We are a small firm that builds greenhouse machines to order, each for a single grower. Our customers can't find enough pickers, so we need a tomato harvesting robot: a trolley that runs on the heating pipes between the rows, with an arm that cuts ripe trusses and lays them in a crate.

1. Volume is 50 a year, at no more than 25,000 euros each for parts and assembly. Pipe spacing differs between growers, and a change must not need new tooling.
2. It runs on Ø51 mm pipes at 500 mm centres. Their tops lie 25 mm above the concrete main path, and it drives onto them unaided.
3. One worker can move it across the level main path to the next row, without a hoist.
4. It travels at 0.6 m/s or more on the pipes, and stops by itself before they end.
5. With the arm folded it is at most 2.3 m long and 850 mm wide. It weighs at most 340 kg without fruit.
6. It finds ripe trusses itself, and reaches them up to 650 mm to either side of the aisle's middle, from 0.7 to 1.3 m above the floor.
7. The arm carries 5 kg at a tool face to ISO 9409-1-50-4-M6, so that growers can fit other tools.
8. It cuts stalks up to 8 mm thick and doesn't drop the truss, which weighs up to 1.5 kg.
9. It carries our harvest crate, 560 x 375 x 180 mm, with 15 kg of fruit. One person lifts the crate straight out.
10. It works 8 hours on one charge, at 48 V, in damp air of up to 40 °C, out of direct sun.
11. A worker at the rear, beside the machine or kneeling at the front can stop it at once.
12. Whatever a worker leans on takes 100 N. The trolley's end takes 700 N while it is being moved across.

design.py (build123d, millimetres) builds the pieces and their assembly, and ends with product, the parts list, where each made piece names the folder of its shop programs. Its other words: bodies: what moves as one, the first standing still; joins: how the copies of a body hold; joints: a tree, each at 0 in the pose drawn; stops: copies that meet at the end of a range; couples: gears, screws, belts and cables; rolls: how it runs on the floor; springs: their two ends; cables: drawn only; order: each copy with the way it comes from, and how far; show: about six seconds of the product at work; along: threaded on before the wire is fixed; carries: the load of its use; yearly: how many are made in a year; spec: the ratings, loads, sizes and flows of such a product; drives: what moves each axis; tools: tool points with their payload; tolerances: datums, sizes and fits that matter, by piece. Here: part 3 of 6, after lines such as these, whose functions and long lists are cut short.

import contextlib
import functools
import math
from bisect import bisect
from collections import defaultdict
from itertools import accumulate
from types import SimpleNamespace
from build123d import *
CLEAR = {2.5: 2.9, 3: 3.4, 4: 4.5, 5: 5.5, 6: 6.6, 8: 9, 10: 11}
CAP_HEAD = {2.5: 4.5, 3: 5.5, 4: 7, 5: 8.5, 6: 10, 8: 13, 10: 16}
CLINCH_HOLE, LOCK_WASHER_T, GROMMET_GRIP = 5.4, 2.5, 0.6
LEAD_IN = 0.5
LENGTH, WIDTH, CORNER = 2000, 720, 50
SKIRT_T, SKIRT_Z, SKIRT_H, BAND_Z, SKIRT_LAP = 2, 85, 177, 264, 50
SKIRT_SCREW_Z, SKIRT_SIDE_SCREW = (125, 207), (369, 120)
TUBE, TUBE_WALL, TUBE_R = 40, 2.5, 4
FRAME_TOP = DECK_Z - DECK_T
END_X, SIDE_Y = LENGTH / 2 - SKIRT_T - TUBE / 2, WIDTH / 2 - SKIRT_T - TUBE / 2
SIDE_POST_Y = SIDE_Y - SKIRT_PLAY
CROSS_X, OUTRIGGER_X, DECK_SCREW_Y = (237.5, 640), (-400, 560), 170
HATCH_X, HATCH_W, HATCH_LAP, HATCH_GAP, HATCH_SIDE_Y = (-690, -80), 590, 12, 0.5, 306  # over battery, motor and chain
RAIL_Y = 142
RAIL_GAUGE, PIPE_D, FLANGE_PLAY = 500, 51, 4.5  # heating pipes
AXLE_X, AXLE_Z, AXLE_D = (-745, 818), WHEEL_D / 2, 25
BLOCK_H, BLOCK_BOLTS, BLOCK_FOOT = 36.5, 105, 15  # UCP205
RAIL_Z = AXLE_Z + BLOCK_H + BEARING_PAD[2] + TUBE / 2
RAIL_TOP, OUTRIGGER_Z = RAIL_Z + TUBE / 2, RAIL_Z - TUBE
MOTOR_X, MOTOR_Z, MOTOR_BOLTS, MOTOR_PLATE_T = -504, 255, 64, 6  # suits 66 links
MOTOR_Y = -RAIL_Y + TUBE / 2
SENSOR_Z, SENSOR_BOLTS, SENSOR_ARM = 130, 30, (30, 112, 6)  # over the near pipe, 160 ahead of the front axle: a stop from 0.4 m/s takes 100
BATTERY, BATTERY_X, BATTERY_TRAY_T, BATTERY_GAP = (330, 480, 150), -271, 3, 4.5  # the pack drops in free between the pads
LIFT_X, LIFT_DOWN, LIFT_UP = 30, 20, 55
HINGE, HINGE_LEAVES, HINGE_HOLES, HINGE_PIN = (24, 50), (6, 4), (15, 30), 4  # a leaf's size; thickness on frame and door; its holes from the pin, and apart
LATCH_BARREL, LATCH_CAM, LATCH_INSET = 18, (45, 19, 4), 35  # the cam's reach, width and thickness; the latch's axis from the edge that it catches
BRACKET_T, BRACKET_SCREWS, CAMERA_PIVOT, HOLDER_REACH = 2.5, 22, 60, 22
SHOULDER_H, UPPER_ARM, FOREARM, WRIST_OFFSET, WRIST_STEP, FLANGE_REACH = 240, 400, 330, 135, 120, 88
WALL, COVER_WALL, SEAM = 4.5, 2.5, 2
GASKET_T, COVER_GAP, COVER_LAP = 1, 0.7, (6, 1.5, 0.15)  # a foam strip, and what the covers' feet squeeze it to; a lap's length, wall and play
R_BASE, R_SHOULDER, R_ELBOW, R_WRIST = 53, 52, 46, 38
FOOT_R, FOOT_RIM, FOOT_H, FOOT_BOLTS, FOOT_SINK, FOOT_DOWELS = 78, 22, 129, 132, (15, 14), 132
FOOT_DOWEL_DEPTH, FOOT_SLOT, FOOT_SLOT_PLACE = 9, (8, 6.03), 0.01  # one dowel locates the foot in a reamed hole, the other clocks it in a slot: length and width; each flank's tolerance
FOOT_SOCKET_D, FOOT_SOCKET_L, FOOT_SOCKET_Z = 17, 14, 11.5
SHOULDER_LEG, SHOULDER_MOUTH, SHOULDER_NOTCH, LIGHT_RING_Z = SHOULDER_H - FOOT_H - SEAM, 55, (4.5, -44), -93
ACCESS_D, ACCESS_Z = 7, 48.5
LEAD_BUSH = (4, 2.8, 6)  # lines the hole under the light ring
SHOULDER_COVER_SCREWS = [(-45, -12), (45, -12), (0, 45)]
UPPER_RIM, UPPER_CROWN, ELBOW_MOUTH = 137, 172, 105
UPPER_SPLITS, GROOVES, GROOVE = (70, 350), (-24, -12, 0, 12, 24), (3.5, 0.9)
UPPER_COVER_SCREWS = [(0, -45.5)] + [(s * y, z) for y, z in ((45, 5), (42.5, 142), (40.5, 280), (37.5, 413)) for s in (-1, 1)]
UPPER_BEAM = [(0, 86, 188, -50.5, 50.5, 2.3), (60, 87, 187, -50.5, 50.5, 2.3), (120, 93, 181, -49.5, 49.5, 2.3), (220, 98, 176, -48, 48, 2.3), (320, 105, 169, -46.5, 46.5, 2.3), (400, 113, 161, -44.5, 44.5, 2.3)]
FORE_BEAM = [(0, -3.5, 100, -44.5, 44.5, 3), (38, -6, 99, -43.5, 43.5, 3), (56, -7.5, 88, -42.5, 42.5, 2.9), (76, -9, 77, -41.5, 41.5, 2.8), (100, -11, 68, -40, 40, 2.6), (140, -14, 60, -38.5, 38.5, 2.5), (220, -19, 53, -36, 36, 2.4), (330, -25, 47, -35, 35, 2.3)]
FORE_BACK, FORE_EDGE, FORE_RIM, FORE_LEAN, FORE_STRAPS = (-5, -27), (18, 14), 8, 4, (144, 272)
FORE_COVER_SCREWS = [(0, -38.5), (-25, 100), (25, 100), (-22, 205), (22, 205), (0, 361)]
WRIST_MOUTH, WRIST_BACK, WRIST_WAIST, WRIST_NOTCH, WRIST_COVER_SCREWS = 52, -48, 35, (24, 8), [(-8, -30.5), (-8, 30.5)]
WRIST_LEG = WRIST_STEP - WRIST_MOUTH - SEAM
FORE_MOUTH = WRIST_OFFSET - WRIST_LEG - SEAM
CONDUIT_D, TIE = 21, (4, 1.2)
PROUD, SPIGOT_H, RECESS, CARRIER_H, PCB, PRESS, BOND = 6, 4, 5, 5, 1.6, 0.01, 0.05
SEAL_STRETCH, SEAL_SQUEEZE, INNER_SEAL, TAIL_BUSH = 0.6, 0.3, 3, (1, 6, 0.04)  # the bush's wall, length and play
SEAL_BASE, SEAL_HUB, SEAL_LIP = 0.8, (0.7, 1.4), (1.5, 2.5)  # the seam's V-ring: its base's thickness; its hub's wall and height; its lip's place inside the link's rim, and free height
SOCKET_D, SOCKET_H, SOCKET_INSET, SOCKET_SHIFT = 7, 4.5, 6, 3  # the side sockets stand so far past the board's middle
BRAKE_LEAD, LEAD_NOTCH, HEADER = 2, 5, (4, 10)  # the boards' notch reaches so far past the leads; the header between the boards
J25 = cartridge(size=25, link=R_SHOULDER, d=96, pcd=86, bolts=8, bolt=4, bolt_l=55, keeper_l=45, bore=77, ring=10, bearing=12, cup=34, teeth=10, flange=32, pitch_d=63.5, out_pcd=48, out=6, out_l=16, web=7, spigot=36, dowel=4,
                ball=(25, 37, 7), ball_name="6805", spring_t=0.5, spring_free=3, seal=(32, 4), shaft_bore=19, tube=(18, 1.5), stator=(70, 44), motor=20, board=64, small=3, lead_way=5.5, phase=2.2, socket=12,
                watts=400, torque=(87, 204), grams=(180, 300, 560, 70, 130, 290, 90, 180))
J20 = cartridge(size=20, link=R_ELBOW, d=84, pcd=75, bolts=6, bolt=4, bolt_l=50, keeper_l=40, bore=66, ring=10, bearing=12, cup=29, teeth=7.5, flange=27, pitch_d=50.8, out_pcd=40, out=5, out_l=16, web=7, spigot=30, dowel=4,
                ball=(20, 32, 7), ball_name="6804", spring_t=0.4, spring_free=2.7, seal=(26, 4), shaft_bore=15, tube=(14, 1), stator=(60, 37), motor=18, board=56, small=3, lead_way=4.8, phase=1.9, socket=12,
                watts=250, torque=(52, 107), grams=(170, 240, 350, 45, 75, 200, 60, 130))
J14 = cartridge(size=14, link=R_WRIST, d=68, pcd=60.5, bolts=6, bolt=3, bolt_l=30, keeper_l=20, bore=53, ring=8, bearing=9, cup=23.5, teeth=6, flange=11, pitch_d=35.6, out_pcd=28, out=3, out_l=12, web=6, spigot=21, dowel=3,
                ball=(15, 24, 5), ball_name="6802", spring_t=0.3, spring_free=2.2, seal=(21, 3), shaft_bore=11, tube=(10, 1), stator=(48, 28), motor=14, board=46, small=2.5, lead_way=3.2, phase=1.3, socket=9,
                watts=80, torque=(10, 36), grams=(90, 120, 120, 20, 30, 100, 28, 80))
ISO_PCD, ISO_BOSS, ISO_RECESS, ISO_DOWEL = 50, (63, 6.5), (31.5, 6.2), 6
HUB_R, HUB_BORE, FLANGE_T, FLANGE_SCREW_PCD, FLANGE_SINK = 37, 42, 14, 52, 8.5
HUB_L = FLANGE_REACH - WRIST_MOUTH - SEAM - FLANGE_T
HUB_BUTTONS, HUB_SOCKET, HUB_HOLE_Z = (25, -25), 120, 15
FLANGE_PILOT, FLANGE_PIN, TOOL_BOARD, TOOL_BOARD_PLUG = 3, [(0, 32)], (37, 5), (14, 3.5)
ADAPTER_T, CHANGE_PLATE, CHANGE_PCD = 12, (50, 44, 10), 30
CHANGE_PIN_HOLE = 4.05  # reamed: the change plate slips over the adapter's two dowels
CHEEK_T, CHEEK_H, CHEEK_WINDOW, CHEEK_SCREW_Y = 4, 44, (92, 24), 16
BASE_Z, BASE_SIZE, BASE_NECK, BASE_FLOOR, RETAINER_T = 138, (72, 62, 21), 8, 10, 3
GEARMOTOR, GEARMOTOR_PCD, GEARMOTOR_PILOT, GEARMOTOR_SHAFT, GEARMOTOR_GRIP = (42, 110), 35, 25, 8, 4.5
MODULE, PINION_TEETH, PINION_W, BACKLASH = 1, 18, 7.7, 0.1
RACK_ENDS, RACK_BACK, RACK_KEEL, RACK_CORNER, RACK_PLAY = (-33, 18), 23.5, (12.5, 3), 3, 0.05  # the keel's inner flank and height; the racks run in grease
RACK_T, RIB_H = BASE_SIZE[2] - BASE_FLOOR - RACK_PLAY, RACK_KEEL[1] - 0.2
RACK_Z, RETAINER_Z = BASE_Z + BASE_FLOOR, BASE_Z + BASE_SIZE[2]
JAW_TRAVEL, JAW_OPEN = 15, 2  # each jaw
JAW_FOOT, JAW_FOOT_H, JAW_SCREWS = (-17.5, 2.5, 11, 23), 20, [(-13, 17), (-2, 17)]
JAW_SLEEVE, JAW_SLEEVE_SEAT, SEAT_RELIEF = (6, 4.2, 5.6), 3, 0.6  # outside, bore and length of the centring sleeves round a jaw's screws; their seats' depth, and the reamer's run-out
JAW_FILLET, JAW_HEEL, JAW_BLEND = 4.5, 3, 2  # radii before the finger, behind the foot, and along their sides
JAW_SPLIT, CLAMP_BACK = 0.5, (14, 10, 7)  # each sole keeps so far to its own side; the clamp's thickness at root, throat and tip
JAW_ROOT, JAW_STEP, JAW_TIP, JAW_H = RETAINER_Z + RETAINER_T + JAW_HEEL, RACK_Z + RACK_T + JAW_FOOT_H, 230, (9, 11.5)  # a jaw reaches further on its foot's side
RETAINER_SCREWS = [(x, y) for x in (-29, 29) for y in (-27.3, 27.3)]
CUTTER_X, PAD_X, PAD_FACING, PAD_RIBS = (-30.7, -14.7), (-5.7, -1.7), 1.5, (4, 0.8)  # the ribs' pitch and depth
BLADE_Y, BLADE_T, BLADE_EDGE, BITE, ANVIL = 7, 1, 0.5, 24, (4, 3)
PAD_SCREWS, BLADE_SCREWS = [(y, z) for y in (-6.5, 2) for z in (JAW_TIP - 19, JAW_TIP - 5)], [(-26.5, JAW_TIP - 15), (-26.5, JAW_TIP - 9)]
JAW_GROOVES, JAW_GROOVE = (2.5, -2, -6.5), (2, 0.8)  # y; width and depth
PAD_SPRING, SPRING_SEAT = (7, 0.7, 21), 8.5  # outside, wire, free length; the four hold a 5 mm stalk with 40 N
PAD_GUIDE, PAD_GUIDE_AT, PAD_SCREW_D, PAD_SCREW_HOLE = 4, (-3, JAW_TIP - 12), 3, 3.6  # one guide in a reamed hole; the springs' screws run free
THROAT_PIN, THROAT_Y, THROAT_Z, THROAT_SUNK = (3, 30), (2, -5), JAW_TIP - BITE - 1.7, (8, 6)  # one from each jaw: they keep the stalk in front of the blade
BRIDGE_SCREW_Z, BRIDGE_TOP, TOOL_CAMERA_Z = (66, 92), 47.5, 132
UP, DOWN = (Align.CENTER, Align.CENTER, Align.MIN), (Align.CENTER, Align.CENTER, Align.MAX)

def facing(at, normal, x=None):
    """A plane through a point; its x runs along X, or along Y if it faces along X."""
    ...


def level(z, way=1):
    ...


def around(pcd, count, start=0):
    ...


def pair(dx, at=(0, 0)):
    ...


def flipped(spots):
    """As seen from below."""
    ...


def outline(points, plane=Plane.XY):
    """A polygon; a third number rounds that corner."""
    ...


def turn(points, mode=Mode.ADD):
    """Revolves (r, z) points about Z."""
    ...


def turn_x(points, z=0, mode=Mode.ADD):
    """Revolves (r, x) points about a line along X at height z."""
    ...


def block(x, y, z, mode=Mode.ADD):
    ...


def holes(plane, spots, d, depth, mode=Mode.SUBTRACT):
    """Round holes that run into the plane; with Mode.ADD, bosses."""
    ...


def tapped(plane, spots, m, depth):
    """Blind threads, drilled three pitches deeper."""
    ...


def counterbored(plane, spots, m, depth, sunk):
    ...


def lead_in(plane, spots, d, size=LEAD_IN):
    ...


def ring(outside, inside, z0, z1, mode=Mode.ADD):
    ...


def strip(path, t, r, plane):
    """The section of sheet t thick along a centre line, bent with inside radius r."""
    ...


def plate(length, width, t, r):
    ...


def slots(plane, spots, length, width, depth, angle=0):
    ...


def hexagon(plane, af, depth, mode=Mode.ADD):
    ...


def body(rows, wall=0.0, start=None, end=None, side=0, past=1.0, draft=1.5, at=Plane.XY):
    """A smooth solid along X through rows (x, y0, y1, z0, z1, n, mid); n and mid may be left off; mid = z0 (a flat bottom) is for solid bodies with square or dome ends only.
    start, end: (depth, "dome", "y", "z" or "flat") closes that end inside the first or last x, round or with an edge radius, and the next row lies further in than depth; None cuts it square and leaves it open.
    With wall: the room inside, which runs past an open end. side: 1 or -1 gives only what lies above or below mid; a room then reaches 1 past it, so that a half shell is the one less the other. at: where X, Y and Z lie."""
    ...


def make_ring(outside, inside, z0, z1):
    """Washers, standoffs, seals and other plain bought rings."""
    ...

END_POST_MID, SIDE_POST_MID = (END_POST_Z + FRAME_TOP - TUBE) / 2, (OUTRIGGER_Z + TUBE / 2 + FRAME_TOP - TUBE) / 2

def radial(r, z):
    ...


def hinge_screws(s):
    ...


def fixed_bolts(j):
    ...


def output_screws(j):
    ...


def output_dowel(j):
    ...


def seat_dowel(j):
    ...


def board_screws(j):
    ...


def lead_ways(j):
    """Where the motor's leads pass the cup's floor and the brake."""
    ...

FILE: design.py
def make_output_encoder(j):
    """Its lip stops on the tube's end, which sets the air gap, and gives the wires a round edge."""
    r, seat, bore = j.shaft / 2 + 5.5, (j.tube[0] + BOND) / 2, j.tube[0] / 2 - j.tube[1]
    with BuildPart() as part:
        turn([(bore, j.z_tail), (bore, j.z_tail - 0.8, 0.6), (r, j.z_tail - 0.8), (r, j.z_tail + 2.3), (seat, j.z_tail + 2.3), (seat, j.z_tail)])
    return part.part


def make_board_carrier(j):
    """Spaces a board from what lies before it; two to a joint."""
    with BuildPart() as carrier:
        with BuildSketch() as frame:
            Circle(j.board / 2)
            Circle(j.board / 2 - 1.5, mode=Mode.SUBTRACT)
            with Locations(*board_screws(j)):
                Circle(3.25)
            fillet([v for v in frame.vertices() if abs(Vector(v).length - j.board / 2 + 1.5) < 0.01 and abs(v.Y) > 0.01], 1)
        extrude(amount=CARRIER_H)
        holes(level(CARRIER_H), board_screws(j), CLEAR[j.small], CARRIER_H)
    return carrier.part


def lead_notch(j, top):
    """Open to a board's rim, so that the leads are laid in with their plug on."""
    (x, y), = lead_ways(j)
    left = x - 1.5 * j.lane - 0.5
    block((left, left + j.motor_socket), (-j.board, y + LEAD_NOTCH), (top - PCB, top), Mode.SUBTRACT)


def make_encoder_board(j):
    top = j.z_sense - CARRIER_H
    with BuildPart() as board:
        ring(j.board, j.tube[0] + 2, top - PCB, top)
        holes(level(top), board_screws(j), CLEAR[j.small], PCB)
        lead_notch(j, top)
    return board.part


def make_drive_board(j):
    """Servo drive with its power stage, stacked on the encoder board by a header. Its three keyed sockets, drawn with their plugs in, are on its back and are mated last, along it:
    the link's plug from +X, where the cover or the link lies; that of motor and brake from -X; that of the centre tube's wires from the middle."""
    low = j.z_drive - PCB
    back, side = (low - SOCKET_H, low), (SOCKET_SHIFT, SOCKET_SHIFT + SOCKET_D)
    with BuildPart() as board:
        ring(j.board, j.board_bore, low, j.z_drive)
        lead_notch(j, j.z_drive)
        with Locations((j.board / 2 - SOCKET_INSET, 0, low)):
            Box(SOCKET_D, j.socket, SOCKET_H, align=DOWN)
            Box(*HEADER, PCB + CARRIER_H, align=UP)
        for y, width in ((j.y_link, j.socket), (j.y_motor, j.motor_socket)):
            block(side, (y - width / 2, y + width / 2), back)
        holes(level(j.z_drive), board_screws(j), CLEAR[j.small], PCB)
    return board.part


def make_shaft_seal(j):
    return make_ring(j.seal[0] + SEAL_SQUEEZE, j.shaft + PRESS, j.z_spline - j.seal[1], j.z_spline)


def make_inner_seal(j):
    """Between wave generator and centre tube: it keeps the grease out of the hollow shaft."""
    return make_ring(j.tube[0] + 2 * INNER_SEAL + SEAL_SQUEEZE, j.tube[0], j.z_front + 1, j.z_front + 1 + INNER_SEAL)


def make_seam_seal(j):
    """A V-ring, stretched onto the output bearing. Only its thin lip, drawn free, touches the next link: bent back by 0.5, it presses with about 3 N."""
    r, hub, tip, high = j.link - 0.5, j.d / 2 + SEAL_HUB[0], j.link - SEAL_LIP[0], SEAL_LIP[1]
    with BuildPart() as seal:
        turn([(j.seal_bore / 2, 0), (r, 0), (r, SEAL_BASE), (hub, SEAL_BASE), (tip + 0.2, high - 0.3), (tip, high), (hub - 0.1, SEAL_HUB[1]), (j.seal_bore / 2, SEAL_HUB[1])])
    return seal.part


# ================================================================ Links. Each casting is symmetric about y = 0, its parting
def seat(mouth, j):
    """Takes a cartridge: a pilot bore with a shoulder, the threads of its bolt circle, and a dowel."""
    holes(mouth, [(0, 0)], j.d + 0.05, -j.z_seat)
    holes(mouth, [(0, 0)], j.bore, -j.z_ring + 1)
    lead_in(mouth, [(0, 0)], j.d + 0.05 - LEAD_IN, LEAD_IN * 0.75)
    holes(mouth, fixed_bolts(j), j.bolt, -j.z_ring + 3)
    holes(mouth, seat_dowel(j), 3, -j.z_ring + 3)


def web_depth(j):
    return RECESS + j.web + 1.5


def web_corner(r, at, inside=True):
    return (r, at, 2.5) if inside else (r, at)


def flange(mouth, j, spot_face=True):
    """Bolts to a cartridge's output: a recess, a pilot bore, six holes and a dowel."""
    holes(mouth, [(0, 0)], j.d + 2, RECESS)
    holes(mouth, [(0, 0)], j.spigot, web_depth(j) + 1)
    lead_in(mouth.offset(-RECESS), [(0, 0)], j.spigot - LEAD_IN, LEAD_IN * 0.75)
    holes(mouth, output_screws(j), CLEAR[j.out], web_depth(j))
    holes(mouth, output_dowel(j), j.dowel, web_depth(j))
    if spot_face:
        holes(mouth.offset(-RECESS - j.web), [(0, 0)], j.out_pcd + CAP_HEAD[j.out] + 1.5, 3)


FOOT_MOUTH = facing((0, 0, FOOT_H), (0, 0, 1), (0, 1, 0))
SHOULDER_IN, SHOULDER_OUT = level(-SHOULDER_LEG, -1), facing((SHOULDER_MOUTH, 0, 0), (1, 0, 0), (0, 0, 1))
UPPER_MOUTH, UPPER_OUT = facing((SHOULDER_MOUTH + SEAM, 0, 0), (-1, 0, 0), (0, 0, 1)), facing((ELBOW_MOUTH + SEAM, 0, UPPER_ARM), (-1, 0, 0), (0, 0, 1))
FORE_ELBOW, FORE_WRIST = facing((ELBOW_MOUTH, 0, 0), (1, 0, 0), (0, 0, 1)), facing((FORE_MOUTH, 0, FOREARM), (1, 0, 0), (0, 0, -1))
WRIST_IN, WRIST_OUT = level(-WRIST_LEG, -1), facing((WRIST_MOUTH, 0, 0), (1, 0, 0), (0, 0, 1))
SHOULDER_RIM, UPPER_FACE = facing((SHOULDER_NOTCH[0], 0, 0), (-1, 0, 0), (0, -1, 0)), facing((UPPER_RIM, 0, 0), (1, 0, 0))
FORE_FACE = facing((FORE_RIM, 0, 0), (-math.cos(math.radians(FORE_LEAN)), 0, -math.sin(math.radians(FORE_LEAN))), (0, -1, 0))
WRIST_RIM = level(WRIST_NOTCH[1])
ALONG_LINK = Plane((0, 0, 0), x_dir=(0, 0, 1), z_dir=(0, 1, 0))
FOOT_SOCKET = facing((0, FOOT_R, FOOT_SOCKET_Z), (0, 1, 0))
FOOT_HOLE_AT, FOOT_SLOT_AT = pair(FOOT_DOWELS)


def make_foot():
    j = J25
    with BuildPart() as foot:
        turn([(56, 0), (FOOT_R - 1, 0), (FOOT_R, 1), (FOOT_R, FOOT_RIM), (FOOT_R - 7.5, FOOT_RIM + 4), (59, 56, 110), (R_BASE, FOOT_H), (j.bore / 2, FOOT_H), (j.bore / 2, FOOT_H + j.z_ring), (49, FOOT_H + j.z_ring), (52, 40), (55, 30), (55, 1)])
        seat(FOOT_MOUTH, j)
        holes(level(FOOT_H), around(FOOT_BOLTS, 4, 45), FOOT_SINK[0], FOOT_H - FOOT_SINK[1])
        holes(level(FOOT_SINK[1]), around(FOOT_BOLTS, 4, 45), CLEAR[8], FOOT_SINK[1])
        holes(level(0, -1), [FOOT_HOLE_AT], 6, FOOT_DOWEL_DEPTH)
        slots(level(0, -1), [FOOT_SLOT_AT], *FOOT_SLOT, FOOT_DOWEL_DEPTH)
        holes(FOOT_SOCKET, [(0, 0)], FOOT_SOCKET_D, 26)
    return foot.part


@functools.cache
def shoulder_body(wall=0):
    """The outside, or with a wall the room."""
    low, end = -SHOULDER_LEG + bool(wall) * web_depth(J25), SHOULDER_MOUTH - bool(wall) * web_depth(J25)
    with BuildPart() as part:
        turn([(0, low), web_corner(R_BASE - wall, low, wall), (R_BASE - wall, R_BASE - wall, R_BASE - 3 - wall), (0, R_BASE - wall)])
        if wall:
            block((end, R_BASE), (-R_BASE, R_BASE), (-R_BASE, R_BASE), Mode.SUBTRACT)
        turn_x([(0, 0), (R_SHOULDER - 2 - wall, 0), web_corner(R_SHOULDER - wall, end, wall), (0, end)])
    return part.part


def shoulder_notch(gap=0):
    x, z = SHOULDER_NOTCH[0] - gap, SHOULDER_NOTCH[1] + gap
    return Solid.extrude(outline([(x, z, 12 - gap), (x, 70), (-70, 70), (-70, z)], Plane.XZ.offset(-70)).face(), (0, -140, 0))


@functools.cache
def shoulder_room():
    with BuildPart() as room:
        add(shoulder_body(WALL))
        holes(SHOULDER_RIM.offset(6), SHOULDER_COVER_SCREWS, 9, 20)
    return room.part


SHOULDER_ACCESS = [s for s in output_screws(J25) if s[0] > SHOULDER_NOTCH[0]]


def make_shoulder():
    with BuildPart() as shoulder:
        add(shoulder_body())
        add(shoulder_room(), mode=Mode.SUBTRACT)
        add(shoulder_notch(), mode=Mode.SUBTRACT)
        flange(SHOULDER_IN, J25)
        flange(SHOULDER_OUT, J25)
        tapped(SHOULDER_RIM, SHOULDER_COVER_SCREWS, 3, 8)
        holes(radial(R_BASE, LIGHT_RING_Z), [(0, 0)], LEAD_BUSH[0] - 0.2, 8)
        holes(level(R_BASE), SHOULDER_ACCESS, ACCESS_D, 18)  # for the driver, plugged afterwards
    return shoulder.part


def make_blanking_plug():
    r = (ACCESS_D + GROMMET_GRIP) / 2
    with BuildPart() as plug:
        turn([(0, -7), (r - 0.8, -7), (r, -5.5), (r, 0), (0, 0)])
    return plug.part


def cover_holes(rim, spots, m, seat_h):
    """Each screw has a foot, which stands on the casting and so sets the gasket's squeeze."""
    holes(rim.offset(GASKET_T), spots, 2 * m + 1, GASKET_T, Mode.ADD)
    counterbored(rim.offset(60), spots, m, 60, 60 - seat_h)


def make_notch_gasket(skin, notch):
    """The strip under the edge of a cover that fills a notch. skin gives the link's outside, or what lies that far within it."""
    with BuildPart() as gasket:
        add(skin())
        add(notch(), mode=Mode.INTERSECT)
        add(notch(GASKET_T), mode=Mode.SUBTRACT)
        add(skin(COVER_WALL), mode=Mode.SUBTRACT)
    return gasket.part


def stretch(solid, rim, start, end, low=COVER_GAP, high=60):
    """What lies of a solid between two places along a link, and between two heights above its rim."""
    with BuildPart() as part:
        add(solid)
        with Locations(rim), Locations((-60, start, low)):
            Box(120, end - start, high - low, align=Align.MIN, mode=Mode.INTERSECT)
    return part.part


def make_rim_gasket(skin, rim, inside, spots):
    """The strip under the edge of a long cover, cut clear of the screws' feet."""
    with BuildPart() as gasket:
        add(stretch(skin(), rim, -60, 460, 0, GASKET_T))
        add(skin(inside), mode=Mode.SUBTRACT)
        holes(rim.offset(GASKET_T), spots, 7.4, GASKET_T)
    return gasket.part


def cover_length(skin, rim, wall, span, spots, lapped):
    """One length of a long cover. lapped: at each of its ends, whether a tongue runs on under the next length, to be bonded there."""
    lap, lap_wall, play = COVER_LAP
    before, after = (lap * end for end in lapped)
    with BuildPart() as room:
        add(stretch(skin(wall), rim, span[0] + before, span[1] - after))
        if any(lapped):
            add(skin(wall + play + lap_wall))
        holes(rim.offset(40), spots, 9, 50)
    with BuildPart() as length:
        add(stretch(skin(), rim, *span))
        if any(lapped):
            add(stretch(skin(wall + play), rim, span[0] - before, span[1] + after))
        add(room.part, mode=Mode.SUBTRACT)
    return length.part


def closing_web(rim, barrels):
    """The wall that closes a link's beam under its cover, so that it is a tube in twist; it is open at the barrels (radius, place)."""
    with BuildPart() as web:
        with Locations(rim.offset(-WALL)):
            Box(130, 1000, 80, align=UP)
        for r, z in barrels:
            turn_x([(0, -100), (r - WALL, -100), (r - WALL, 250), (0, 250)], z, Mode.SUBTRACT)
    return web.part


def make_shoulder_cover():
    with BuildPart() as room:
        add(shoulder_body(COVER_WALL))
        holes(SHOULDER_RIM.offset(60), SHOULDER_COVER_SCREWS, 9, 70)
    with BuildPart() as cover:
        add(shoulder_body())
        add(shoulder_notch(COVER_GAP), mode=Mode.INTERSECT)
        add(room.part, mode=Mode.SUBTRACT)
        cover_holes(SHOULDER_RIM, SHOULDER_COVER_SCREWS, 3, 4)
    return cover.part


@functools.cache
def upper_arm_body():
    with BuildPart() as part:
        add(body(UPPER_BEAM, at=ALONG_LINK))
        turn_x([(0, UPPER_MOUTH.origin.X), (R_SHOULDER, UPPER_MOUTH.origin.X), (R_SHOULDER, 195), (0, 195)])
        turn_x([(0, UPPER_OUT.origin.X), (R_ELBOW, UPPER_OUT.origin.X), (R_ELBOW, 195), (0, 195)], UPPER_ARM)
    return part.part


@functools.cache
def upper_arm_room():
    ring_x, web_x = UPPER_MOUTH.origin.X - J25.z_ring, UPPER_OUT.origin.X + web_depth(J20)
    with BuildPart() as room:
        add(body(UPPER_BEAM, WALL, at=ALONG_LINK))
        add(closing_web(UPPER_FACE, [(R_SHOULDER, 0), (R_ELBOW, UPPER_ARM)]), mode=Mode.SUBTRACT)
        turn_x([(0, 50), (R_SHOULDER - 1, 50), (R_SHOULDER - 1, ring_x), (0, ring_x)], 0, Mode.SUBTRACT)
        turn_x([(0, 50), (R_ELBOW - 1, 50), (R_ELBOW - 1, web_x), (0, web_x)], UPPER_ARM, Mode.SUBTRACT)
        turn_x([(0, ring_x), (R_SHOULDER - WALL, ring_x), (R_SHOULDER - WALL, 190), (0, 190)])
        turn_x([(0, web_x), web_corner(R_ELBOW - WALL, web_x), (R_ELBOW - WALL, 190), (0, 190)], UPPER_ARM)
        holes(UPPER_FACE.offset(4), UPPER_COVER_SCREWS, 9, 18)
    return room.part


def make_upper_arm():
    with BuildPart() as arm:
        add(upper_arm_body())
        add(upper_arm_room(), mode=Mode.SUBTRACT)
        split(bisect_by=UPPER_FACE, keep=Keep.BOTTOM)
        seat(UPPER_MOUTH, J25)
        flange(UPPER_OUT, J20)
        tapped(UPPER_FACE, UPPER_COVER_SCREWS, 3, 8)
    return arm.part


@functools.cache
def upper_crown(less=0):
    """The outside of the upper arm's covers, or what lies that far within it."""
    a, b = R_SHOULDER - less, R_ELBOW - less
    s = (a - b) / UPPER_ARM
    c = math.sqrt(1 - s * s)
    with BuildPart() as crown:
        with BuildSketch(UPPER_FACE):
            with BuildLine():
                ThreePointArc((-a * c, a * s), (0, -a), (a * c, a * s))
                Line((a * c, a * s), (b * c, UPPER_ARM + b * s))
                ThreePointArc((b * c, UPPER_ARM + b * s), (0, UPPER_ARM + b), (-b * c, UPPER_ARM + b * s))
                Line((-b * c, UPPER_ARM + b * s), (-a * c, a * s))
            make_face()
        extrude(amount=UPPER_CROWN - UPPER_RIM - less)
        fillet(crown.edges().group_by(Axis.X)[-1], 29 - less)
    return crown.part


UPPER_COVER_WALL = COVER_WALL + 0.3  # for the flutes


def make_upper_cover(k):
    """In three lengths that are lapped and bonded under the ties, to fit the printer."""
    span = (-60, *UPPER_SPLITS, UPPER_ARM + 60)[k:k + 2]
    spots = [s for s in UPPER_COVER_SCREWS if span[0] < s[1] < span[1]]
    with BuildPart() as flutes:
        for y in GROOVES:
            block((UPPER_RIM + 12, 200), (y - GROOVE[0] / 2, y + GROOVE[0] / 2), (-60, UPPER_ARM + 60))
        add(upper_crown(GROOVE[1]), mode=Mode.SUBTRACT)
    with BuildPart() as cover:
        add(cover_length(upper_crown, UPPER_FACE, UPPER_COVER_WALL, span, spots, (k == 1, k == 1)))
        add(flutes.part, mode=Mode.SUBTRACT)
        cover_holes(UPPER_FACE, spots, 3, 4)
    return cover.part


@functools.cache
def forearm_body(wall=0):
    barrels = zip((R_ELBOW, R_WRIST), FORE_BACK, FORE_EDGE, (ELBOW_MOUTH, FORE_MOUTH), (0, FOREARM), (J20, J14))
    with BuildPart() as part:
        add(body(FORE_BEAM, wall, at=ALONG_LINK))
        for r, back, edge, mouth, z, j in barrels:
            end = mouth + bool(wall) * j.z_ring
            if wall:
                turn_x([(0, end), (r - 1, end), (r - 1, 120), (0, 120)], z, Mode.SUBTRACT)
            turn_x([(0, back + wall), (r - wall, back + wall, edge - wall), (r - wall, end), (0, end)], z)
    return part.part


@functools.cache
def forearm_room():
    with BuildPart() as room:
        add(forearm_body(WALL))
        add(closing_web(FORE_FACE, [(R_ELBOW, 0), (R_WRIST, FOREARM)]), mode=Mode.SUBTRACT)
        holes(FORE_FACE.offset(4), FORE_COVER_SCREWS, 9, 18)
    return room.part


def make_forearm():
    with BuildPart() as arm:
        add(forearm_body())
        add(forearm_room(), mode=Mode.SUBTRACT)
        split(bisect_by=FORE_FACE, keep=Keep.BOTTOM)
        seat(FORE_ELBOW, J20)
        seat(FORE_WRIST, J14)
        tapped(FORE_FACE, FORE_COVER_SCREWS, 3, 8)
    return arm.part


def make_forearm_cover(k):
    """In two lengths that are lapped and bonded under a tie, to fit the printer."""
    span = (-60, FORE_STRAPS[0], FOREARM + 60)[k:k + 2]
    spots = [s for s in FORE_COVER_SCREWS if span[0] < s[1] < span[1]]
    with BuildPart() as cover:
        add(cover_length(forearm_body, FORE_FACE, COVER_WALL, span, spots, (False, k == 0)))
        cover_holes(FORE_FACE, spots, 3, 2)
    return cover.part


@functools.cache
def wrist_body(wall=0):
    end, low = WRIST_MOUTH + bool(wall) * J14.z_ring, -WRIST_LEG + bool(wall) * web_depth(J14)
    with BuildPart() as part:
        turn_x([(0, WRIST_BACK + wall), (R_WRIST - wall, WRIST_BACK + wall, 28 - wall), (R_WRIST - wall, end), (0, end)])
        turn([(0, low), web_corner(R_WRIST - wall, low, wall), (R_WRIST - wall, -WRIST_LEG + 19, 30), (WRIST_WAIST - wall, -28, 40), (WRIST_WAIST - wall, 0), (0, 0)])
        if wall:
            turn_x([(0, end), (R_WRIST - 1, end), (R_WRIST - 1, 60), (0, 60)], 0, Mode.SUBTRACT)
        else:
            fillet(part.edges().filter_by(GeomType.BSPLINE), 4)
    return part.part


def wrist_notch(gap=0):
    x, z = WRIST_NOTCH[0] - gap, WRIST_NOTCH[1] + gap
    return Solid.extrude(outline([(x, z), (x, 60), (-60, 60), (-60, z)], Plane.XZ.offset(-50)).face(), (0, -100, 0))


@functools.cache
def wrist_room():
    with BuildPart() as room:
        add(wrist_body(4))
        holes(WRIST_RIM.offset(4), WRIST_COVER_SCREWS, 7.5, 16)
    return room.part


def make_wrist():
    with BuildPart() as wrist:
        add(wrist_body())
        add(wrist_room(), mode=Mode.SUBTRACT)
        add(wrist_notch(), mode=Mode.SUBTRACT)
        seat(WRIST_OUT, J14)
        flange(WRIST_IN, J14)
        tapped(WRIST_RIM, WRIST_COVER_SCREWS, 2.5, 7)
    return wrist.part


def make_wrist_cover():
    with BuildPart() as room:
        add(wrist_body(COVER_WALL))
        holes(WRIST_RIM.offset(40), WRIST_COVER_SCREWS, 7.5, 45)
    with BuildPart() as flutes:
        for y in (-9, 0, 9):
            block((-60, 16), (y - 1.25, y + 1.25), (WRIST_NOTCH[1] + 4, 60))
        turn_x([(0, WRIST_BACK + 0.7), (R_WRIST - 0.7, WRIST_BACK + 0.7, 27.3), (R_WRIST - 0.7, 30), (0, 30)], 0, Mode.SUBTRACT)
    with BuildPart() as cover:
        add(wrist_body())
        add(wrist_notch(COVER_GAP), mode=Mode.INTERSECT)
        add(room.part, mode=Mode.SUBTRACT)
        add(flutes.part, mode=Mode.SUBTRACT)
        cover_holes(WRIST_RIM, WRIST_COVER_SCREWS, 2.5, 4)
    return cover.part


def make_tie(link, conduit, d=CONDUIT_D):
    """A cable tie round a link and the conduit, in the plane z = 0. link: points on the link's outside; conduit: its centre."""
    ways = around(2, 48)
    reach = [max(max(p[0] * c + p[1] * s for p in link), conduit[0] * c + conduit[1] * s + d / 2) for c, s in ways]

    def loop(grow):
        lines = [(*w, h + grow) for w, h in zip(ways, reach)]
        points = [((h * d - k * b) / (a * d - b * c), (k * a - h * c) / (a * d - b * c)) for (a, b, h), (c, d, k) in zip(lines, lines[1:] + lines[:1])]
        return outline(points)
    with BuildPart() as tie:
        extrude(loop(0.08 + TIE[1]), TIE[0] / 2, both=True)
        extrude(loop(0.08), TIE[0] / 2, both=True, mode=Mode.SUBTRACT)
        with Locations((conduit[0], conduit[1] + math.copysign(d / 2 + 3, conduit[1]))):
            Box(7, 5, 7)
    return tie.part


def girth(solids, z):
    """Points round solids under a tie at that height."""
    return [tuple(e @ (k / 60))[:2] for s in solids for dz in (-TIE[0] / 2, TIE[0] / 2) for e in (s & Face(Wire.make_rect(500, 500, level(z + dz)))).edges() for k in range(61)]


UPPER_CONDUIT, FORE_CONDUIT = [(132, -62), (133, -57.5)], [(38, 48), (20, -38)]


def make_upper_tie(k):
    beam = [p for p in girth([upper_arm_body()], UPPER_SPLITS[k]) if p[0] <= UPPER_RIM]
    return make_tie(beam + girth([upper_crown()], UPPER_SPLITS[k]), UPPER_CONDUIT[k])


def make_forearm_tie(k):
    return make_tie(girth([forearm_body()], FORE_STRAPS[k]), FORE_CONDUIT[k], (CONDUIT_D, 4)[k])


def make_socket(d, length):
    """A round keyed panel socket whose barrel is sealed into its hole."""
    with BuildPart() as socket:
        turn([(0, -length), (d / 2 - BOND, -length), (d / 2 - BOND, 0), (d / 2 + 1.5, 0), (d / 2 + 1.5, 3), (d / 2, 3), (d / 2, 12), (d / 2 - 1, 12), (d / 2 - 1, 2), (0, 2)])
    return socket.part


def make_button():
    with BuildPart() as button:
        turn([(0, -10), (3.5 - BOND, -10), (3.5 - BOND, 0), (5, 0), (5, 2, 1), (0, 2)])
    return button.part


# ================================================================ Tool flange and gripper
HUB_IN = level(0, -1)
FLANGE_SCREWS = around(FLANGE_SCREW_PCD, 4)[::2] + [(0, -FLANGE_SCREW_PCD / 2)]
ISO_SCREWS, ISO_PIN, CHANGE_PINS = around(ISO_PCD, 4, 45), [(0, ISO_PCD / 2)], around(CHANGE_PCD, 2, 45)
TOOL_BOARD_Z = HUB_L - FLANGE_PILOT - TOOL_BOARD_PLUG[1]


def hub_side(angle):
    way = (math.cos(math.radians(angle)), math.sin(math.radians(angle)), 0)
    return facing((HUB_R * way[0], HUB_R * way[1], HUB_HOLE_Z), way, (0, 0, 1))


def make_tool_hub():
    with BuildPart() as hub:
        turn([(0, 0), (HUB_R, 0), (HUB_R, HUB_L), (HUB_BORE / 2 + 0.3, HUB_L), (HUB_BORE / 2, HUB_L - 0.3), (HUB_BORE / 2, RECESS + J14.web), (0, RECESS + J14.web)])
        flange(HUB_IN, J14, spot_face=False)
        tapped(level(HUB_L), FLANGE_SCREWS, 4, 8)
        holes(level(HUB_L), FLANGE_PIN, 4, 5.5)
        for angle in (*HUB_BUTTONS, HUB_SOCKET):
            holes(hub_side(angle), [(0, 0)], 7, HUB_R - HUB_BORE / 2 + 1)
    return hub.part


def make_tool_flange():
    """A pilot centres it on the hub and a dowel clocks it; the tool board lies in its back."""
    boss, recess, pilot, c = ISO_BOSS[0] / 2 - 0.01, ISO_RECESS[0] / 2, HUB_BORE / 2 - 0.02, 0.3
    back, pocket = -FLANGE_T - FLANGE_PILOT, TOOL_BOARD[0] / 2
    with BuildPart() as part:
        turn([(0, back + TOOL_BOARD[1]), (pocket, back + TOOL_BOARD[1]), (pocket, back + c), (pocket + c, back), (pilot - c, back), (pilot, back + c), (pilot, -FLANGE_T), (HUB_R, -FLANGE_T), (HUB_R, -ISO_BOSS[1] - 2),
              (HUB_R - 2, -ISO_BOSS[1]), (boss, -ISO_BOSS[1]), (boss, -1), (boss - 1, 0), (recess + 1, 0), (recess, -1), (recess, -ISO_RECESS[1]), (0, -ISO_RECESS[1])])
        tapped(level(0), ISO_SCREWS, 6, 8)
        holes(level(0), ISO_PIN, ISO_DOWEL, ISO_RECESS[1])
        holes(level(-FLANGE_T, -1), flipped(FLANGE_PIN), 4, 5)
        counterbored(level(0), FLANGE_SCREWS, 4, FLANGE_T, FLANGE_SINK)
    return part.part


def make_tool_board():
    """A potted disc, with its sockets in a boss."""
    (d, t), (plug_d, plug_h) = TOOL_BOARD, TOOL_BOARD_PLUG
    with BuildPart() as board:
        turn([(0, 0), (plug_d / 2, 0), (plug_d / 2, plug_h), (d / 2 - BOND, plug_h), (d / 2 - BOND, plug_h + t), (0, plug_h + t)])
    return board.part


def make_tool_adapter():
    r, pilot, c = ISO_BOSS[0] / 2 + 1, ISO_RECESS[0] / 2 - 0.015, LEAD_IN
    with BuildPart() as adapter:
        turn([(0, -5), (pilot - c, -5), (pilot, c - 5), (pilot, 0), (r - c, 0), (r, c), (r, ADAPTER_T - c), (r - c, ADAPTER_T), (0, ADAPTER_T)])
        counterbored(level(ADAPTER_T), ISO_SCREWS, 6, ADAPTER_T, 6.5)
        holes(level(ADAPTER_T), ISO_PIN, ISO_DOWEL, ADAPTER_T)
        tapped(level(ADAPTER_T), around(CHANGE_PCD, 4), 4, 9)
        holes(level(ADAPTER_T), CHANGE_PINS, 4, 5)
    return adapter.part


CHEEK_X, CHANGE_MID, BASE_MID = CHANGE_PLATE[0] / 2, ADAPTER_T + CHANGE_PLATE[2] / 2, BASE_Z + BASE_NECK / 2
CHEEK_SCREWS = [(y, z) for y in (-CHEEK_SCREW_Y, CHEEK_SCREW_Y) for z in (CHANGE_MID, BASE_MID)]


def cheek_threads(z):
    for way in (-1, 1):
        tapped(facing((way * CHEEK_X, 0, z), (way, 0, 0)), pair(2 * CHEEK_SCREW_Y), 3, 7)


CONDUIT_FOOT = facing((-10, CHANGE_PLATE[1] / 2, CHANGE_PLATE[2] / 2), (0, 1, 0))


def make_conduit_end():
    """The camera's lead leaves by the window in its side, which passes its plug."""
    r = CONDUIT_D / 2 + 0.25
    with BuildPart() as cup:
        turn([(0, -8), (2.5, -8), (2.5, 0), (4.5, 0), (4.5, 12), (r + 2, 12), (r + 2, 42), (r, 42), (r, 14), (0, 14)])
        holes(facing((-r - 2, 0, 22), (-1, 0, 0)), [(0, 0)], 15, 8)
    return cup.part


def make_change_plate():
    with BuildPart() as part:
        Box(*CHANGE_PLATE, align=UP)
        counterbored(level(CHANGE_PLATE[2]), around(CHANGE_PCD, 4), 4, CHANGE_PLATE[2], 4.5)
        holes(level(CHANGE_PLATE[2]), CHANGE_PINS, CHANGE_PIN_HOLE, CHANGE_PLATE[2])
        cheek_threads(CHANGE_PLATE[2] / 2)
        tapped(CONDUIT_FOOT, [(0, 0)], 5, 10)
    return part.part


def make_connecting_plate():
    """Its x is the tool's y, its y the tool's z."""
    with BuildPart() as cheek:
        with BuildSketch():
            with Locations((0, (ADAPTER_T + BASE_Z + BASE_NECK) / 2)):
                RectangleRounded(CHEEK_H, BASE_Z + BASE_NECK - ADAPTER_T - 0.6, 2)
                RectangleRounded(CHEEK_WINDOW[1], CHEEK_WINDOW[0], 8, mode=Mode.SUBTRACT)
        extrude(amount=CHEEK_T)
        holes(level(CHEEK_T), CHEEK_SCREWS, CLEAR[3], CHEEK_T)
        holes(level(CHEEK_T), [(CHEEK_SCREW_Y + 1, z) for z in BRIDGE_SCREW_Z], 3, CHEEK_T)
    return cheek.part


def make_gripper_base():
    """A closed pocket holds the racks and their grease. Each rack's keel runs in a groove of its own, between the wall and the centre rib."""
    x, y, z = BASE_SIZE
    length, groove = 2 * (RACK_ENDS[1] + JAW_TRAVEL + 1), RACK_BACK - RACK_KEEL[0]
    with BuildPart() as base:
        plate(x, y, z, 2)
        for s in (-1, 1):
            block((s * CHEEK_X, s * x), (-y, y), (0, BASE_NECK), Mode.SUBTRACT)
        with BuildSketch(level(BASE_FLOOR + RIB_H)):
            RectangleRounded(length, 2 * (RACK_BACK + RACK_PLAY), RACK_CORNER)
        extrude(amount=z, mode=Mode.SUBTRACT)
        with BuildSketch(level(BASE_FLOOR)), GridLocations(0, 2 * RACK_BACK - groove, 1, 2):
            RectangleRounded(length, groove + 2 * RACK_PLAY, RACK_CORNER)
        extrude(amount=RIB_H, mode=Mode.SUBTRACT)
        holes(level(z), [(0, 0)], GEARMOTOR_SHAFT + 3, z)
        holes(level(0, -1), [(0, 0)], GEARMOTOR_PILOT, 2.5)
        counterbored(level(z), around(GEARMOTOR_PCD, 4, 45), 3, z, z - GEARMOTOR_GRIP)
        tapped(level(z), RETAINER_SCREWS, 3, 9)
        cheek_threads(BASE_NECK / 2)
    return base.part


def make_gripper_motor():
    (d, length), pilot, bore = GEARMOTOR, GEARMOTOR_PILOT / 2 - 0.02, GEARMOTOR_SHAFT / 2 + 0.03
    with BuildPart() as motor:
        turn([(0, -length), (d / 2 - 2, -length, 2), (d / 2 - 2, -length + 14), (d / 2, -length + 14), (d / 2, 0), (pilot, 0), (pilot, 2), (bore, 2), (bore, -8), (bore + 3, -8), (bore + 3, -12), (0, -12)])
        holes(level(0), around(GEARMOTOR_PCD, 4, 45), 3, 7)
    return motor.part


PINION_R, PINION_Z = MODULE * PINION_TEETH / 2, BASE_FLOOR + RACK_KEEL[1] + 0.15


def make_gripper_shaft():
    r = GEARMOTOR_SHAFT / 2
    with BuildPart() as shaft:
        turn([(0, -11.97), (r + 3, -11.97), (r + 3, -8.03), (r - 0.015, -8.03), (r - 0.015, PINION_Z + 7.3), (0, PINION_Z + 7.3)])
        block((0, r + 0.75), (-0.97, 0.97), (PINION_Z + 0.3, PINION_Z + 7.3))
    return shaft.part


def make_pinion():
    base, tip, root = PINION_R * math.cos(math.radians(20)), PINION_R + MODULE, PINION_R - 1.25 * MODULE
    involute = lambda r: math.tan(a := math.acos(min(base / r, 1))) - a
    half = lambda r: (math.pi * MODULE / 2 - BACKLASH) / (2 * PINION_R) + involute(PINION_R) - involute(r)
    point = lambda r, a: (r * math.cos(a), r * math.sin(a))
    radii = [base + (tip - base) * k / 4 for k in range(5)]
    with BuildPart() as pinion:
        with BuildSketch():
            with BuildLine():
                for n in range(PINION_TEETH):
                    a, step = 2 * math.pi * n / PINION_TEETH, 2 * math.pi / PINION_TEETH
                    for s in (-1, 1):
                        Line(point(root, a + s * half(base)), point(base, a + s * half(base)))
                        Spline(*[point(r, a + s * half(r)) for r in radii])
                    ThreePointArc(point(tip, a - half(tip)), point(tip, a), point(tip, a + half(tip)))
                    ThreePointArc(point(root, a + half(base)), point(root, a + step / 2), point(root, a + step - half(base)))
            make_face()
            Circle(GEARMOTOR_SHAFT / 2, mode=Mode.SUBTRACT)
        extrude(amount=PINION_W)
        block((0, GEARMOTOR_SHAFT / 2 + 1), (-1, 1), (0, PINION_W), Mode.SUBTRACT)
    return pinion.part

RACK_GAPS = [math.pi * MODULE * k for k in range(-9, 6)]


def sleeve_seats(plane, spots):
    holes(plane, spots, JAW_SLEEVE[0], JAW_SLEEVE_SEAT)
    holes(plane, spots, JAW_SLEEVE[0] - 0.2, JAW_SLEEVE_SEAT + SEAT_RELIEF)


def make_rack_slider():
    """With the jaws shut; the pinion's axis is the origin, the teeth point to -Y."""
    lean = math.tan(math.radians(20))
    half = lambda y: math.pi * MODULE / 4 - (y - PINION_R) * lean
    tip, root = PINION_R - MODULE, PINION_R + 1.25 * MODULE
    (x0, x1), (flank, keel) = RACK_ENDS, RACK_KEEL
    back = [(x1, RACK_BACK, RACK_CORNER), (x0, RACK_BACK, RACK_CORNER)]
    with BuildPart() as rack:
        extrude(outline([(x0, flank, RACK_CORNER), (x1, flank, RACK_CORNER), *back]), keel)
        extrude(outline([(x0, tip), (x1, tip), *back], level(keel)), RACK_T - keel)
        with BuildSketch():
            with Locations(*[(x, 0) for x in RACK_GAPS]):
                Polygon((-half(tip), tip), (half(tip), tip), (half(root), root), (-half(root), root), align=None)
        extrude(amount=RACK_T, mode=Mode.SUBTRACT)
        holes(level(RACK_T), JAW_SCREWS, 4, RACK_T)
        sleeve_seats(level(RACK_T), JAW_SCREWS)
    return rack.part


def make_retainer():
    """Closes the pocket and holds the racks down. They cover its slots from below, and the slots' ends stop the jaws."""
    x0, x1, y0, y1 = JAW_FOOT
    with BuildPart() as retainer:
        plate(*BASE_SIZE[:2], RETAINER_T, 2)
        for s in (-1, 1):
            block((s * (x0 - 0.5), s * (x1 + JAW_TRAVEL)), (s * (y0 - 0.4), s * (y1 + 0.4)), (0, RETAINER_T), Mode.SUBTRACT)
        holes(level(RETAINER_T), RETAINER_SCREWS, CLEAR[3], RETAINER_T)
    return retainer.part


def make_jaw_sleeve():
    """Hardened and ground; half in the rack and half in the jaw, two of them take the cut's shear and twist."""
    d, bore, length = JAW_SLEEVE
    with BuildPart() as sleeve:
        Cylinder(d / 2, length, align=UP)
        chamfer(sleeve.edges().filter_by(GeomType.CIRCLE), 0.3)
        holes(level(length), [(0, 0)], bore, length)
    return sleeve.part


JAW_LOW, JAW_OVER = RACK_Z + RACK_T, JAW_STEP + JAW_BLEND


def jaw_body(s, side_view, far):
    """Foot, sole and finger in one. The sole lies on side s and covers the whole foot; the finger reaches over the other jaw's sole by far."""
    (_, _, y0, y1), near = JAW_FOOT, JAW_H[1]
    end_view = [(y0, JAW_LOW), (y1, JAW_LOW), (y1, JAW_STEP), (near, JAW_STEP, JAW_BLEND), (near, JAW_TIP), (-far, JAW_TIP), (-far, JAW_OVER),
                (JAW_SPLIT, JAW_OVER, JAW_BLEND), (JAW_SPLIT, JAW_ROOT), (y0, JAW_ROOT, JAW_BLEND)]
    extrude(outline([(s * y, *rest) for y, *rest in end_view], Plane.YZ), BASE_SIZE[0] / 2, both=True)
    extrude(outline(side_view, Plane.XZ.offset(-BASE_SIZE[1] / 2)), BASE_SIZE[1], mode=Mode.INTERSECT)
    spots = [(s * x, s * y) for x, y in JAW_SCREWS]
    holes(level(JAW_STEP), spots, CLEAR[4], JAW_FOOT_H)
    sleeve_seats(level(JAW_LOW, -1), flipped(spots))


def throat_holes(face, own):
    """A jaw's own pin is pressed in; the other jaw's passes through."""
    holes(face, [(THROAT_Y[own] * face.x_dir.Y, THROAT_Z)], THROAT_PIN[0], 30)
    holes(face, [(THROAT_Y[1 - own] * face.x_dir.Y, THROAT_Z)], THROAT_PIN[0] + 1.2, 30)


def make_clamping_jaw():
    """From top to bottom: a serrated notch, the anvil's slot, three gripping grooves."""
    (low, high), (toe, heel), (root, throat, tip) = JAW_H, JAW_FOOT[:2], CLAMP_BACK
    with BuildPart() as jaw:
        jaw_body(1, [(toe, JAW_LOW), (heel, JAW_LOW), (heel, JAW_ROOT, JAW_HEEL), (root, JAW_ROOT), (root, JAW_OVER), (throat, THROAT_Z - 6), (tip, JAW_TIP),
                     (0, JAW_TIP), (0, JAW_STEP, JAW_FILLET), (toe, JAW_STEP)], low)
        bite = lambda y: facing((0, y, 0), (-1, 0, 0), (0, 0, 1))
        slots(bite(BLADE_Y), [(JAW_TIP, 0)], 2 * (BITE + 3), ANVIL[0] + 2 * BOND, BLADE_EDGE + ANVIL[1])
        for y in JAW_GROOVES:
            slots(bite(y), [(JAW_TIP, 0)], 2 * (BITE - 1), *JAW_GROOVE)
        holes(facing((0, high, 0), (0, 1, 0)), [(-0.3, -(JAW_TIP - 3 - 4.5 * k)) for k in range(5)], 4.2, high - BLADE_Y - ANVIL[0] / 2)
        throat_holes(facing((0, 0, 0), (-1, 0, 0), (0, -1, 0)), 0)
    return jaw.part


def make_anvil():
    """A soft strip, on which the edge finishes its cut."""
    with BuildPart() as anvil:
        Box(ANVIL[1], ANVIL[0], BITE + 0.5, align=DOWN)
    return anvil.part


def make_cutting_jaw():
    """The pad's one guide slides in a reamed hole through the whole finger, long enough that it cannot cock."""
    (back, face), toe, heel = CUTTER_X, -JAW_FOOT[0], -JAW_FOOT[1]
    front = facing((face, 0, 0), (1, 0, 0))
    with BuildPart() as jaw:
        jaw_body(-1, [(toe, JAW_LOW), (toe, JAW_STEP), (face, JAW_STEP, JAW_FILLET), (face, JAW_TIP), (back, JAW_TIP), (back, JAW_OVER), (face - 10, JAW_ROOT),
                      (heel, JAW_ROOT, JAW_HEEL), (heel, JAW_LOW)], BLADE_Y)
        holes(front, [PAD_GUIDE_AT], PAD_GUIDE, face - back)
        holes(front, PAD_SCREWS, PAD_SCREW_HOLE, face - back)
        holes(front, PAD_SCREWS, PAD_SPRING[0] + 0.5, SPRING_SEAT)
        throat_holes(front, 1)
        tapped(facing((0, BLADE_Y, 0), (0, 1, 0)), [(x, -z) for x, z in BLADE_SCREWS], 2.5, 6)
    return jaw.part


BLADE_BEVEL = 18


def make_blade():
    """Its x is the tool's, its y runs back from the tip."""
    run = BLADE_T / math.tan(math.radians(BLADE_BEVEL))
    with BuildPart() as blade:
        extrude(outline([(CUTTER_X[0], 0), (BLADE_EDGE, 0), (BLADE_EDGE - run, BLADE_T), (CUTTER_X[0], BLADE_T)], Plane.XZ), -BITE)
        holes(level(BLADE_T), [(x, JAW_TIP - z) for x, z in BLADE_SCREWS], CLEAR[2.5], BLADE_T)
    return blade.part


PAD_Y = (-JAW_H[0], BLADE_Y - 0.4)


def make_pressure_plate():
    """Its x is the tool's y, its y the tool's z."""
    t = PAD_X[1] - PAD_X[0]
    with BuildPart() as pad:
        block(PAD_Y, (JAW_TIP - BITE, JAW_TIP), (0, t))
        holes(level(t), PAD_SCREWS, 2, t)
        holes(level(t), [PAD_GUIDE_AT], 3, t)
    return pad.part


def make_pad_facing():
    """Ribbed rubber: the stalk lies in one of its V grooves, and can neither slip nor pivot."""
    (pitch, depth), low = PAD_RIBS, JAW_TIP - BITE
    ribs = [(low + k * pitch / 2, PAD_FACING - depth * (k % 2)) for k in range(2 * BITE // pitch + 1)]
    with BuildPart() as facing_:
        extrude(outline([(JAW_TIP, 0), (low, 0), *ribs], Plane.YZ.offset(PAD_Y[0])), PAD_Y[1] - PAD_Y[0])
    return facing_.part


PAD_SHOULDER = PAD_X[0] - CUTTER_X[0]


def make_pad_screw(d, m):
    """Its shoulder seats on z = 0."""
    r, head, top = d / 2 - 0.02, d / 2 + 1, PAD_SHOULDER + m
    with BuildPart() as screw:
        turn([(0, -3.8), (m / 2, -3.8), (m / 2, 0), (r, 0), (r, PAD_SHOULDER), (head, PAD_SHOULDER), (head, top), (0, top)])
        hexagon(level(top), 2, 0.7 * m, Mode.SUBTRACT)
    return screw.part


SPRING_FITTED = PAD_X[0] - CUTTER_X[1] + SPRING_SEAT


def make_pad_spring():
    return make_ring(PAD_SPRING[0], PAD_SPRING[0] - 2 * PAD_SPRING[1], 0, SPRING_FITTED)


def make_camera_bridge():
    t = BRACKET_T
    x, top, low = CHEEK_X + CHEEK_T + t / 2, BRIDGE_TOP - t / 2, CHEEK_SCREW_Y - 6
    z0, z1, z2 = BRIDGE_SCREW_Z[0] - 9, TOOL_CAMERA_Z - 14, TOOL_CAMERA_Z + 12
    with BuildPart() as bridge:
        extrude(strip([(-x, low), (-x, top), (x, top), (x, low)], t, t, level(z0)), z2 - z0)
        extrude(outline([(low, z0, 4), (low, BRIDGE_SCREW_Z[1] + 9, 4), (BRIDGE_TOP - 14, z2), (60, z2), (60, z1 - 22), (BRIDGE_TOP - 10, z1 - 22), (low + 15, z0, 4)], Plane.YZ), 50, both=True, mode=Mode.INTERSECT)
        holes(facing((x + t / 2, 0, 0), (1, 0, 0)), [(CHEEK_SCREW_Y + 1, z) for z in BRIDGE_SCREW_Z], CLEAR[3], 2 * x + t)
        holes(facing((0, BRIDGE_TOP, TOOL_CAMERA_Z), (0, 1, 0)), [(0, 0)], CLEAR[6], t)
    return bridge.part


# ================================================================ Where each copy stands, what it moves with, and when it goes in
places, bodies, joins, order, fasteners = defaultdict(list), defaultdict(list), [], [], {}
open_lists = [order]
latches = defaultdict(list)
X, Y, Z = Vector(1, 0, 0), Vector(0, 1, 0), Vector(0, 0, 1)


def put(piece, body_, *spots):
    first = len(places[piece]) + 1
    places[piece] += [s.location if isinstance(s, Plane) else s for s in spots]
    names = [f"{piece}-{first + k}" for k in range(len(spots))]
    bodies[body_] += names
    return names


def way_of(frame, way=Z):
    frame = frame.location if isinstance(frame, Plane) else frame
    return (frame * Pos(way)).position - frame.position


def xyz(v):
    return [round(c, 4) + 0.0 for c in v]


def point(frame, *p):
    return xyz((frame * Pos(*p)).position)


def step(names, way=None, travel=None, **words):
    open_lists[-1].append({"put": list(names), **({"from": xyz(way), "travel": travel} if way else {}), **words})
    return names


@contextlib.contextmanager
def aside(name, way=None, travel=None, **words):
    """What is put in here is built aside first, and goes in as one."""
    open_lists.append([])
    yield
    steps = open_lists.pop()
    open_lists[-1].append({"group": name, "steps": steps})
    step(["@" + name], way, travel, **words)


def join(these, those, how):
    joins.extend([a, b, how] for a in these for b in those)


def screws(kind, m, length, body_, frame, spots, z=0, travel=None, then=None, **words):
    """Screws along the frame's z, their heads bearing at z; then: the rest of their way out."""
    name = f"{kind.capitalize()} screw M{m}x{length}"
    fasteners[name] = {"bought": {"cap": "ISO4762", "button": "ISO7380", "flat": "ISO10642", "set": "ISO4026"}[kind] + f" M{m}x{length}", "finish": "zinc steel"}
    frame = frame.location if isinstance(frame, Plane) else frame
    names, travel = put(name, body_, *[frame * Pos(*s, z) for s in spots]), travel or length + 5
    return step(names, path=[xyz(way_of(frame) * travel), xyz(then)]) if then else step(names, way_of(frame), travel, **words)


def nuts(m, body_, frame, spots, z=0):
    frame = frame.location if isinstance(frame, Plane) else frame
    return step(put(f"Nut M{m}", body_, *[frame * Pos(*s, z) for s in spots]), way_of(frame), 12)


def washers(piece, body_, frame, spots, z=0, travel=10, **words):
    frame = frame.location if isinstance(frame, Plane) else frame
    return step(put(piece, body_, *[frame * Pos(*s, z) for s in spots]), way_of(frame), travel, **words)


def rivet_nuts(m, frame, spots, tubes):
    """Their holes are drilled after welding, spotted through the plate or panel that they hold, and they are set after coating; a tube for each."""
    joins.extend([nut, tube, "crimp"] for nut, tube in zip(washers(f"Rivet nut M{m}", T, frame, spots, travel=20), tubes, strict=True))


def panel_switch(parts, at, panel_t, *then):
    """at: on the panel's face; then: the rest of its nut's way out."""
    step([name for piece in parts for name in put(piece, T, at)], way_of(at), 60)
    step(put("Switch nut", T, at * Rot(180, 0, 0) * Pos(0, 0, panel_t)), path=[xyz(way_of(at) * -60), *then])


def hinge_nuts(body_, hinges, s, t, sheet):
    """Clinched into the back of a sheet t thick, under the leaves on side s."""
    for at in hinges:
        join(washers("Clinch nut", body_, at * Rot(180, 0, 0), hinge_screws(s), HINGE_LEAVES[s > 0] + t), sheet, "press")


def fit_hinges(door, hinges, frame_screw):
    for at in hinges:
        step(put("Hinge frame leaf", T, at) + put("Hinge door leaf", door, at), way_of(at), 15)
        screws("flat", 4, frame_screw, T, at, hinge_screws(-1))
        screws("flat", 4, 10, door, at, hinge_screws(1))


def fit_latch(piece, door, at, t):
    name, behind_ = f"{piece.lower()} {len(places[piece]) + 1}", at * Rot(180, 0, 0)
    latches[door].append((name, at, step(put(piece, door, at) + put(piece + " knob", name, at), way_of(at), 40)))
    washers("Switch nut", door, behind_, [(0, 0)], t, 30)
    step(put(piece + " cam", name, at), way_of(behind_), 30)
    back = LATCH_BARREL + 0.05 + LATCH_CAM[2]
    washers("Washer M6", name, behind_, [(0, 0)], back)
    screws("button", 6, 10, name, behind_, [(0, 0)], back + 1.6)


def lying(at, along, up=(0, 0, 1)):
    return Plane(at, x_dir=along, z_dir=up)


T = "trolley"
bodies[T] = []
BOTH = (-1, 1)
STOP_PARTS = ("Stop button", "Stop contacts")

# ---- Chassis weldment (MIG), with its band
outriggers = step(put("Outrigger", T, *[lying((x, 0, OUTRIGGER_Z), Y) for x in OUTRIGGER_X]))
lower_rails = step(put("Lower rail", T, *[Pos(0, s * RAIL_Y, RAIL_Z) for s in BOTH]), Z, 60)
join(lower_rails, outriggers, "weld")
for rail, s in zip(lower_rails, BOTH):
    join(step(put("Bearing pad", T, *[Pos(x, s * RAIL_Y, AXLE_Z + BLOCK_H) for x in AXLE_X]), -Z, 40), [rail], "weld")
LIFT = Pos(LIFT_X, 0, 0)
join(step(put("Lift bridge", T, LIFT * Pos(0, 0, RAIL_TOP)), Z, 40), lower_rails, "weld")
MOTOR_PLATE = facing((MOTOR_X, MOTOR_Y + MOTOR_PLATE_T, MOTOR_Z), (0, -1, 0))
join(step(put("Motor plate", T, MOTOR_PLATE), Y, 40), lower_rails[:1], "weld")
BATTERY_AT = Pos(BATTERY_X, 0, RAIL_TOP)
join(step(put("Battery tray", T, BATTERY_AT), Z, 60), lower_rails, "weld")
sensor_at = lambda e: Pos(e * END_X, -RAIL_GAUGE / 2, SENSOR_Z)
for e in BOTH:
    posts = step(put("End post", T, *[lying((e * END_X, s * RAIL_Y, END_POST_MID), Z, X * e) for s in BOTH]), X * e, 60)
    joins.extend([a, b, "weld"] for a, b in zip(posts, lower_rails))
    join(step(put("Sensor arm", T, sensor_at(e) * Rot(0, 0, 90)), -Y, 40), posts[:1], "weld")
    join(step(put("End cross", T, lying((e * END_X, 0, FRAME_TOP - TUBE / 2), Y)), Z, 60), posts, "weld")
side_rails = []
for s in BOTH:
    posts = step(put("Side post", T, *[lying((x, s * SIDE_POST_Y, SIDE_POST_MID), Z, Y * -s) for x in OUTRIGGER_X]), Z, 60)
    joins.extend([a, b, "weld"] for a, b in zip(posts, outriggers))
    side_rails += step(put("Side rail", T, Pos(0, s * SIDE_Y, FRAME_TOP - TUBE / 2)), Z, 60)
    join(side_rails[-1:], posts, "weld")
for piece, places_x in (("Cross tube", CROSS_X), ("Hatch tube", HATCH_X)):
    join(step(put(piece, T, *[lying((x, 0, FRAME_TOP - TUBE / 2), Y) for x in places_x]), Z, 60), side_rails, "weld")
for rail, cross, spin in zip(side_rails, ("End cross-2", "End cross-1"), (0, 180)):
    join(step(put("Band", T, Rot(0, 0, spin) * Pos(0, 0, BAND_Z)), Z, 120), [rail, cross], "weld")
join(["Band-1"], ["Band-2"], "weld")
skirt_side = lambda x, z, less=0: facing((x, less - WIDTH / 2, z), (0, -1, 0)).location
for n, spin in enumerate((0, 180), 1):
    join(step(put("Skirt stay", T, Rot(0, 0, spin) * skirt_side(*SKIRT_SIDE_SCREW, SKIRT_T)), -Z, 60), [f"Band-{n}", f"Side rail-{n}"], "weld")
twice = lambda *names: [n for n in names for _ in BOTH]
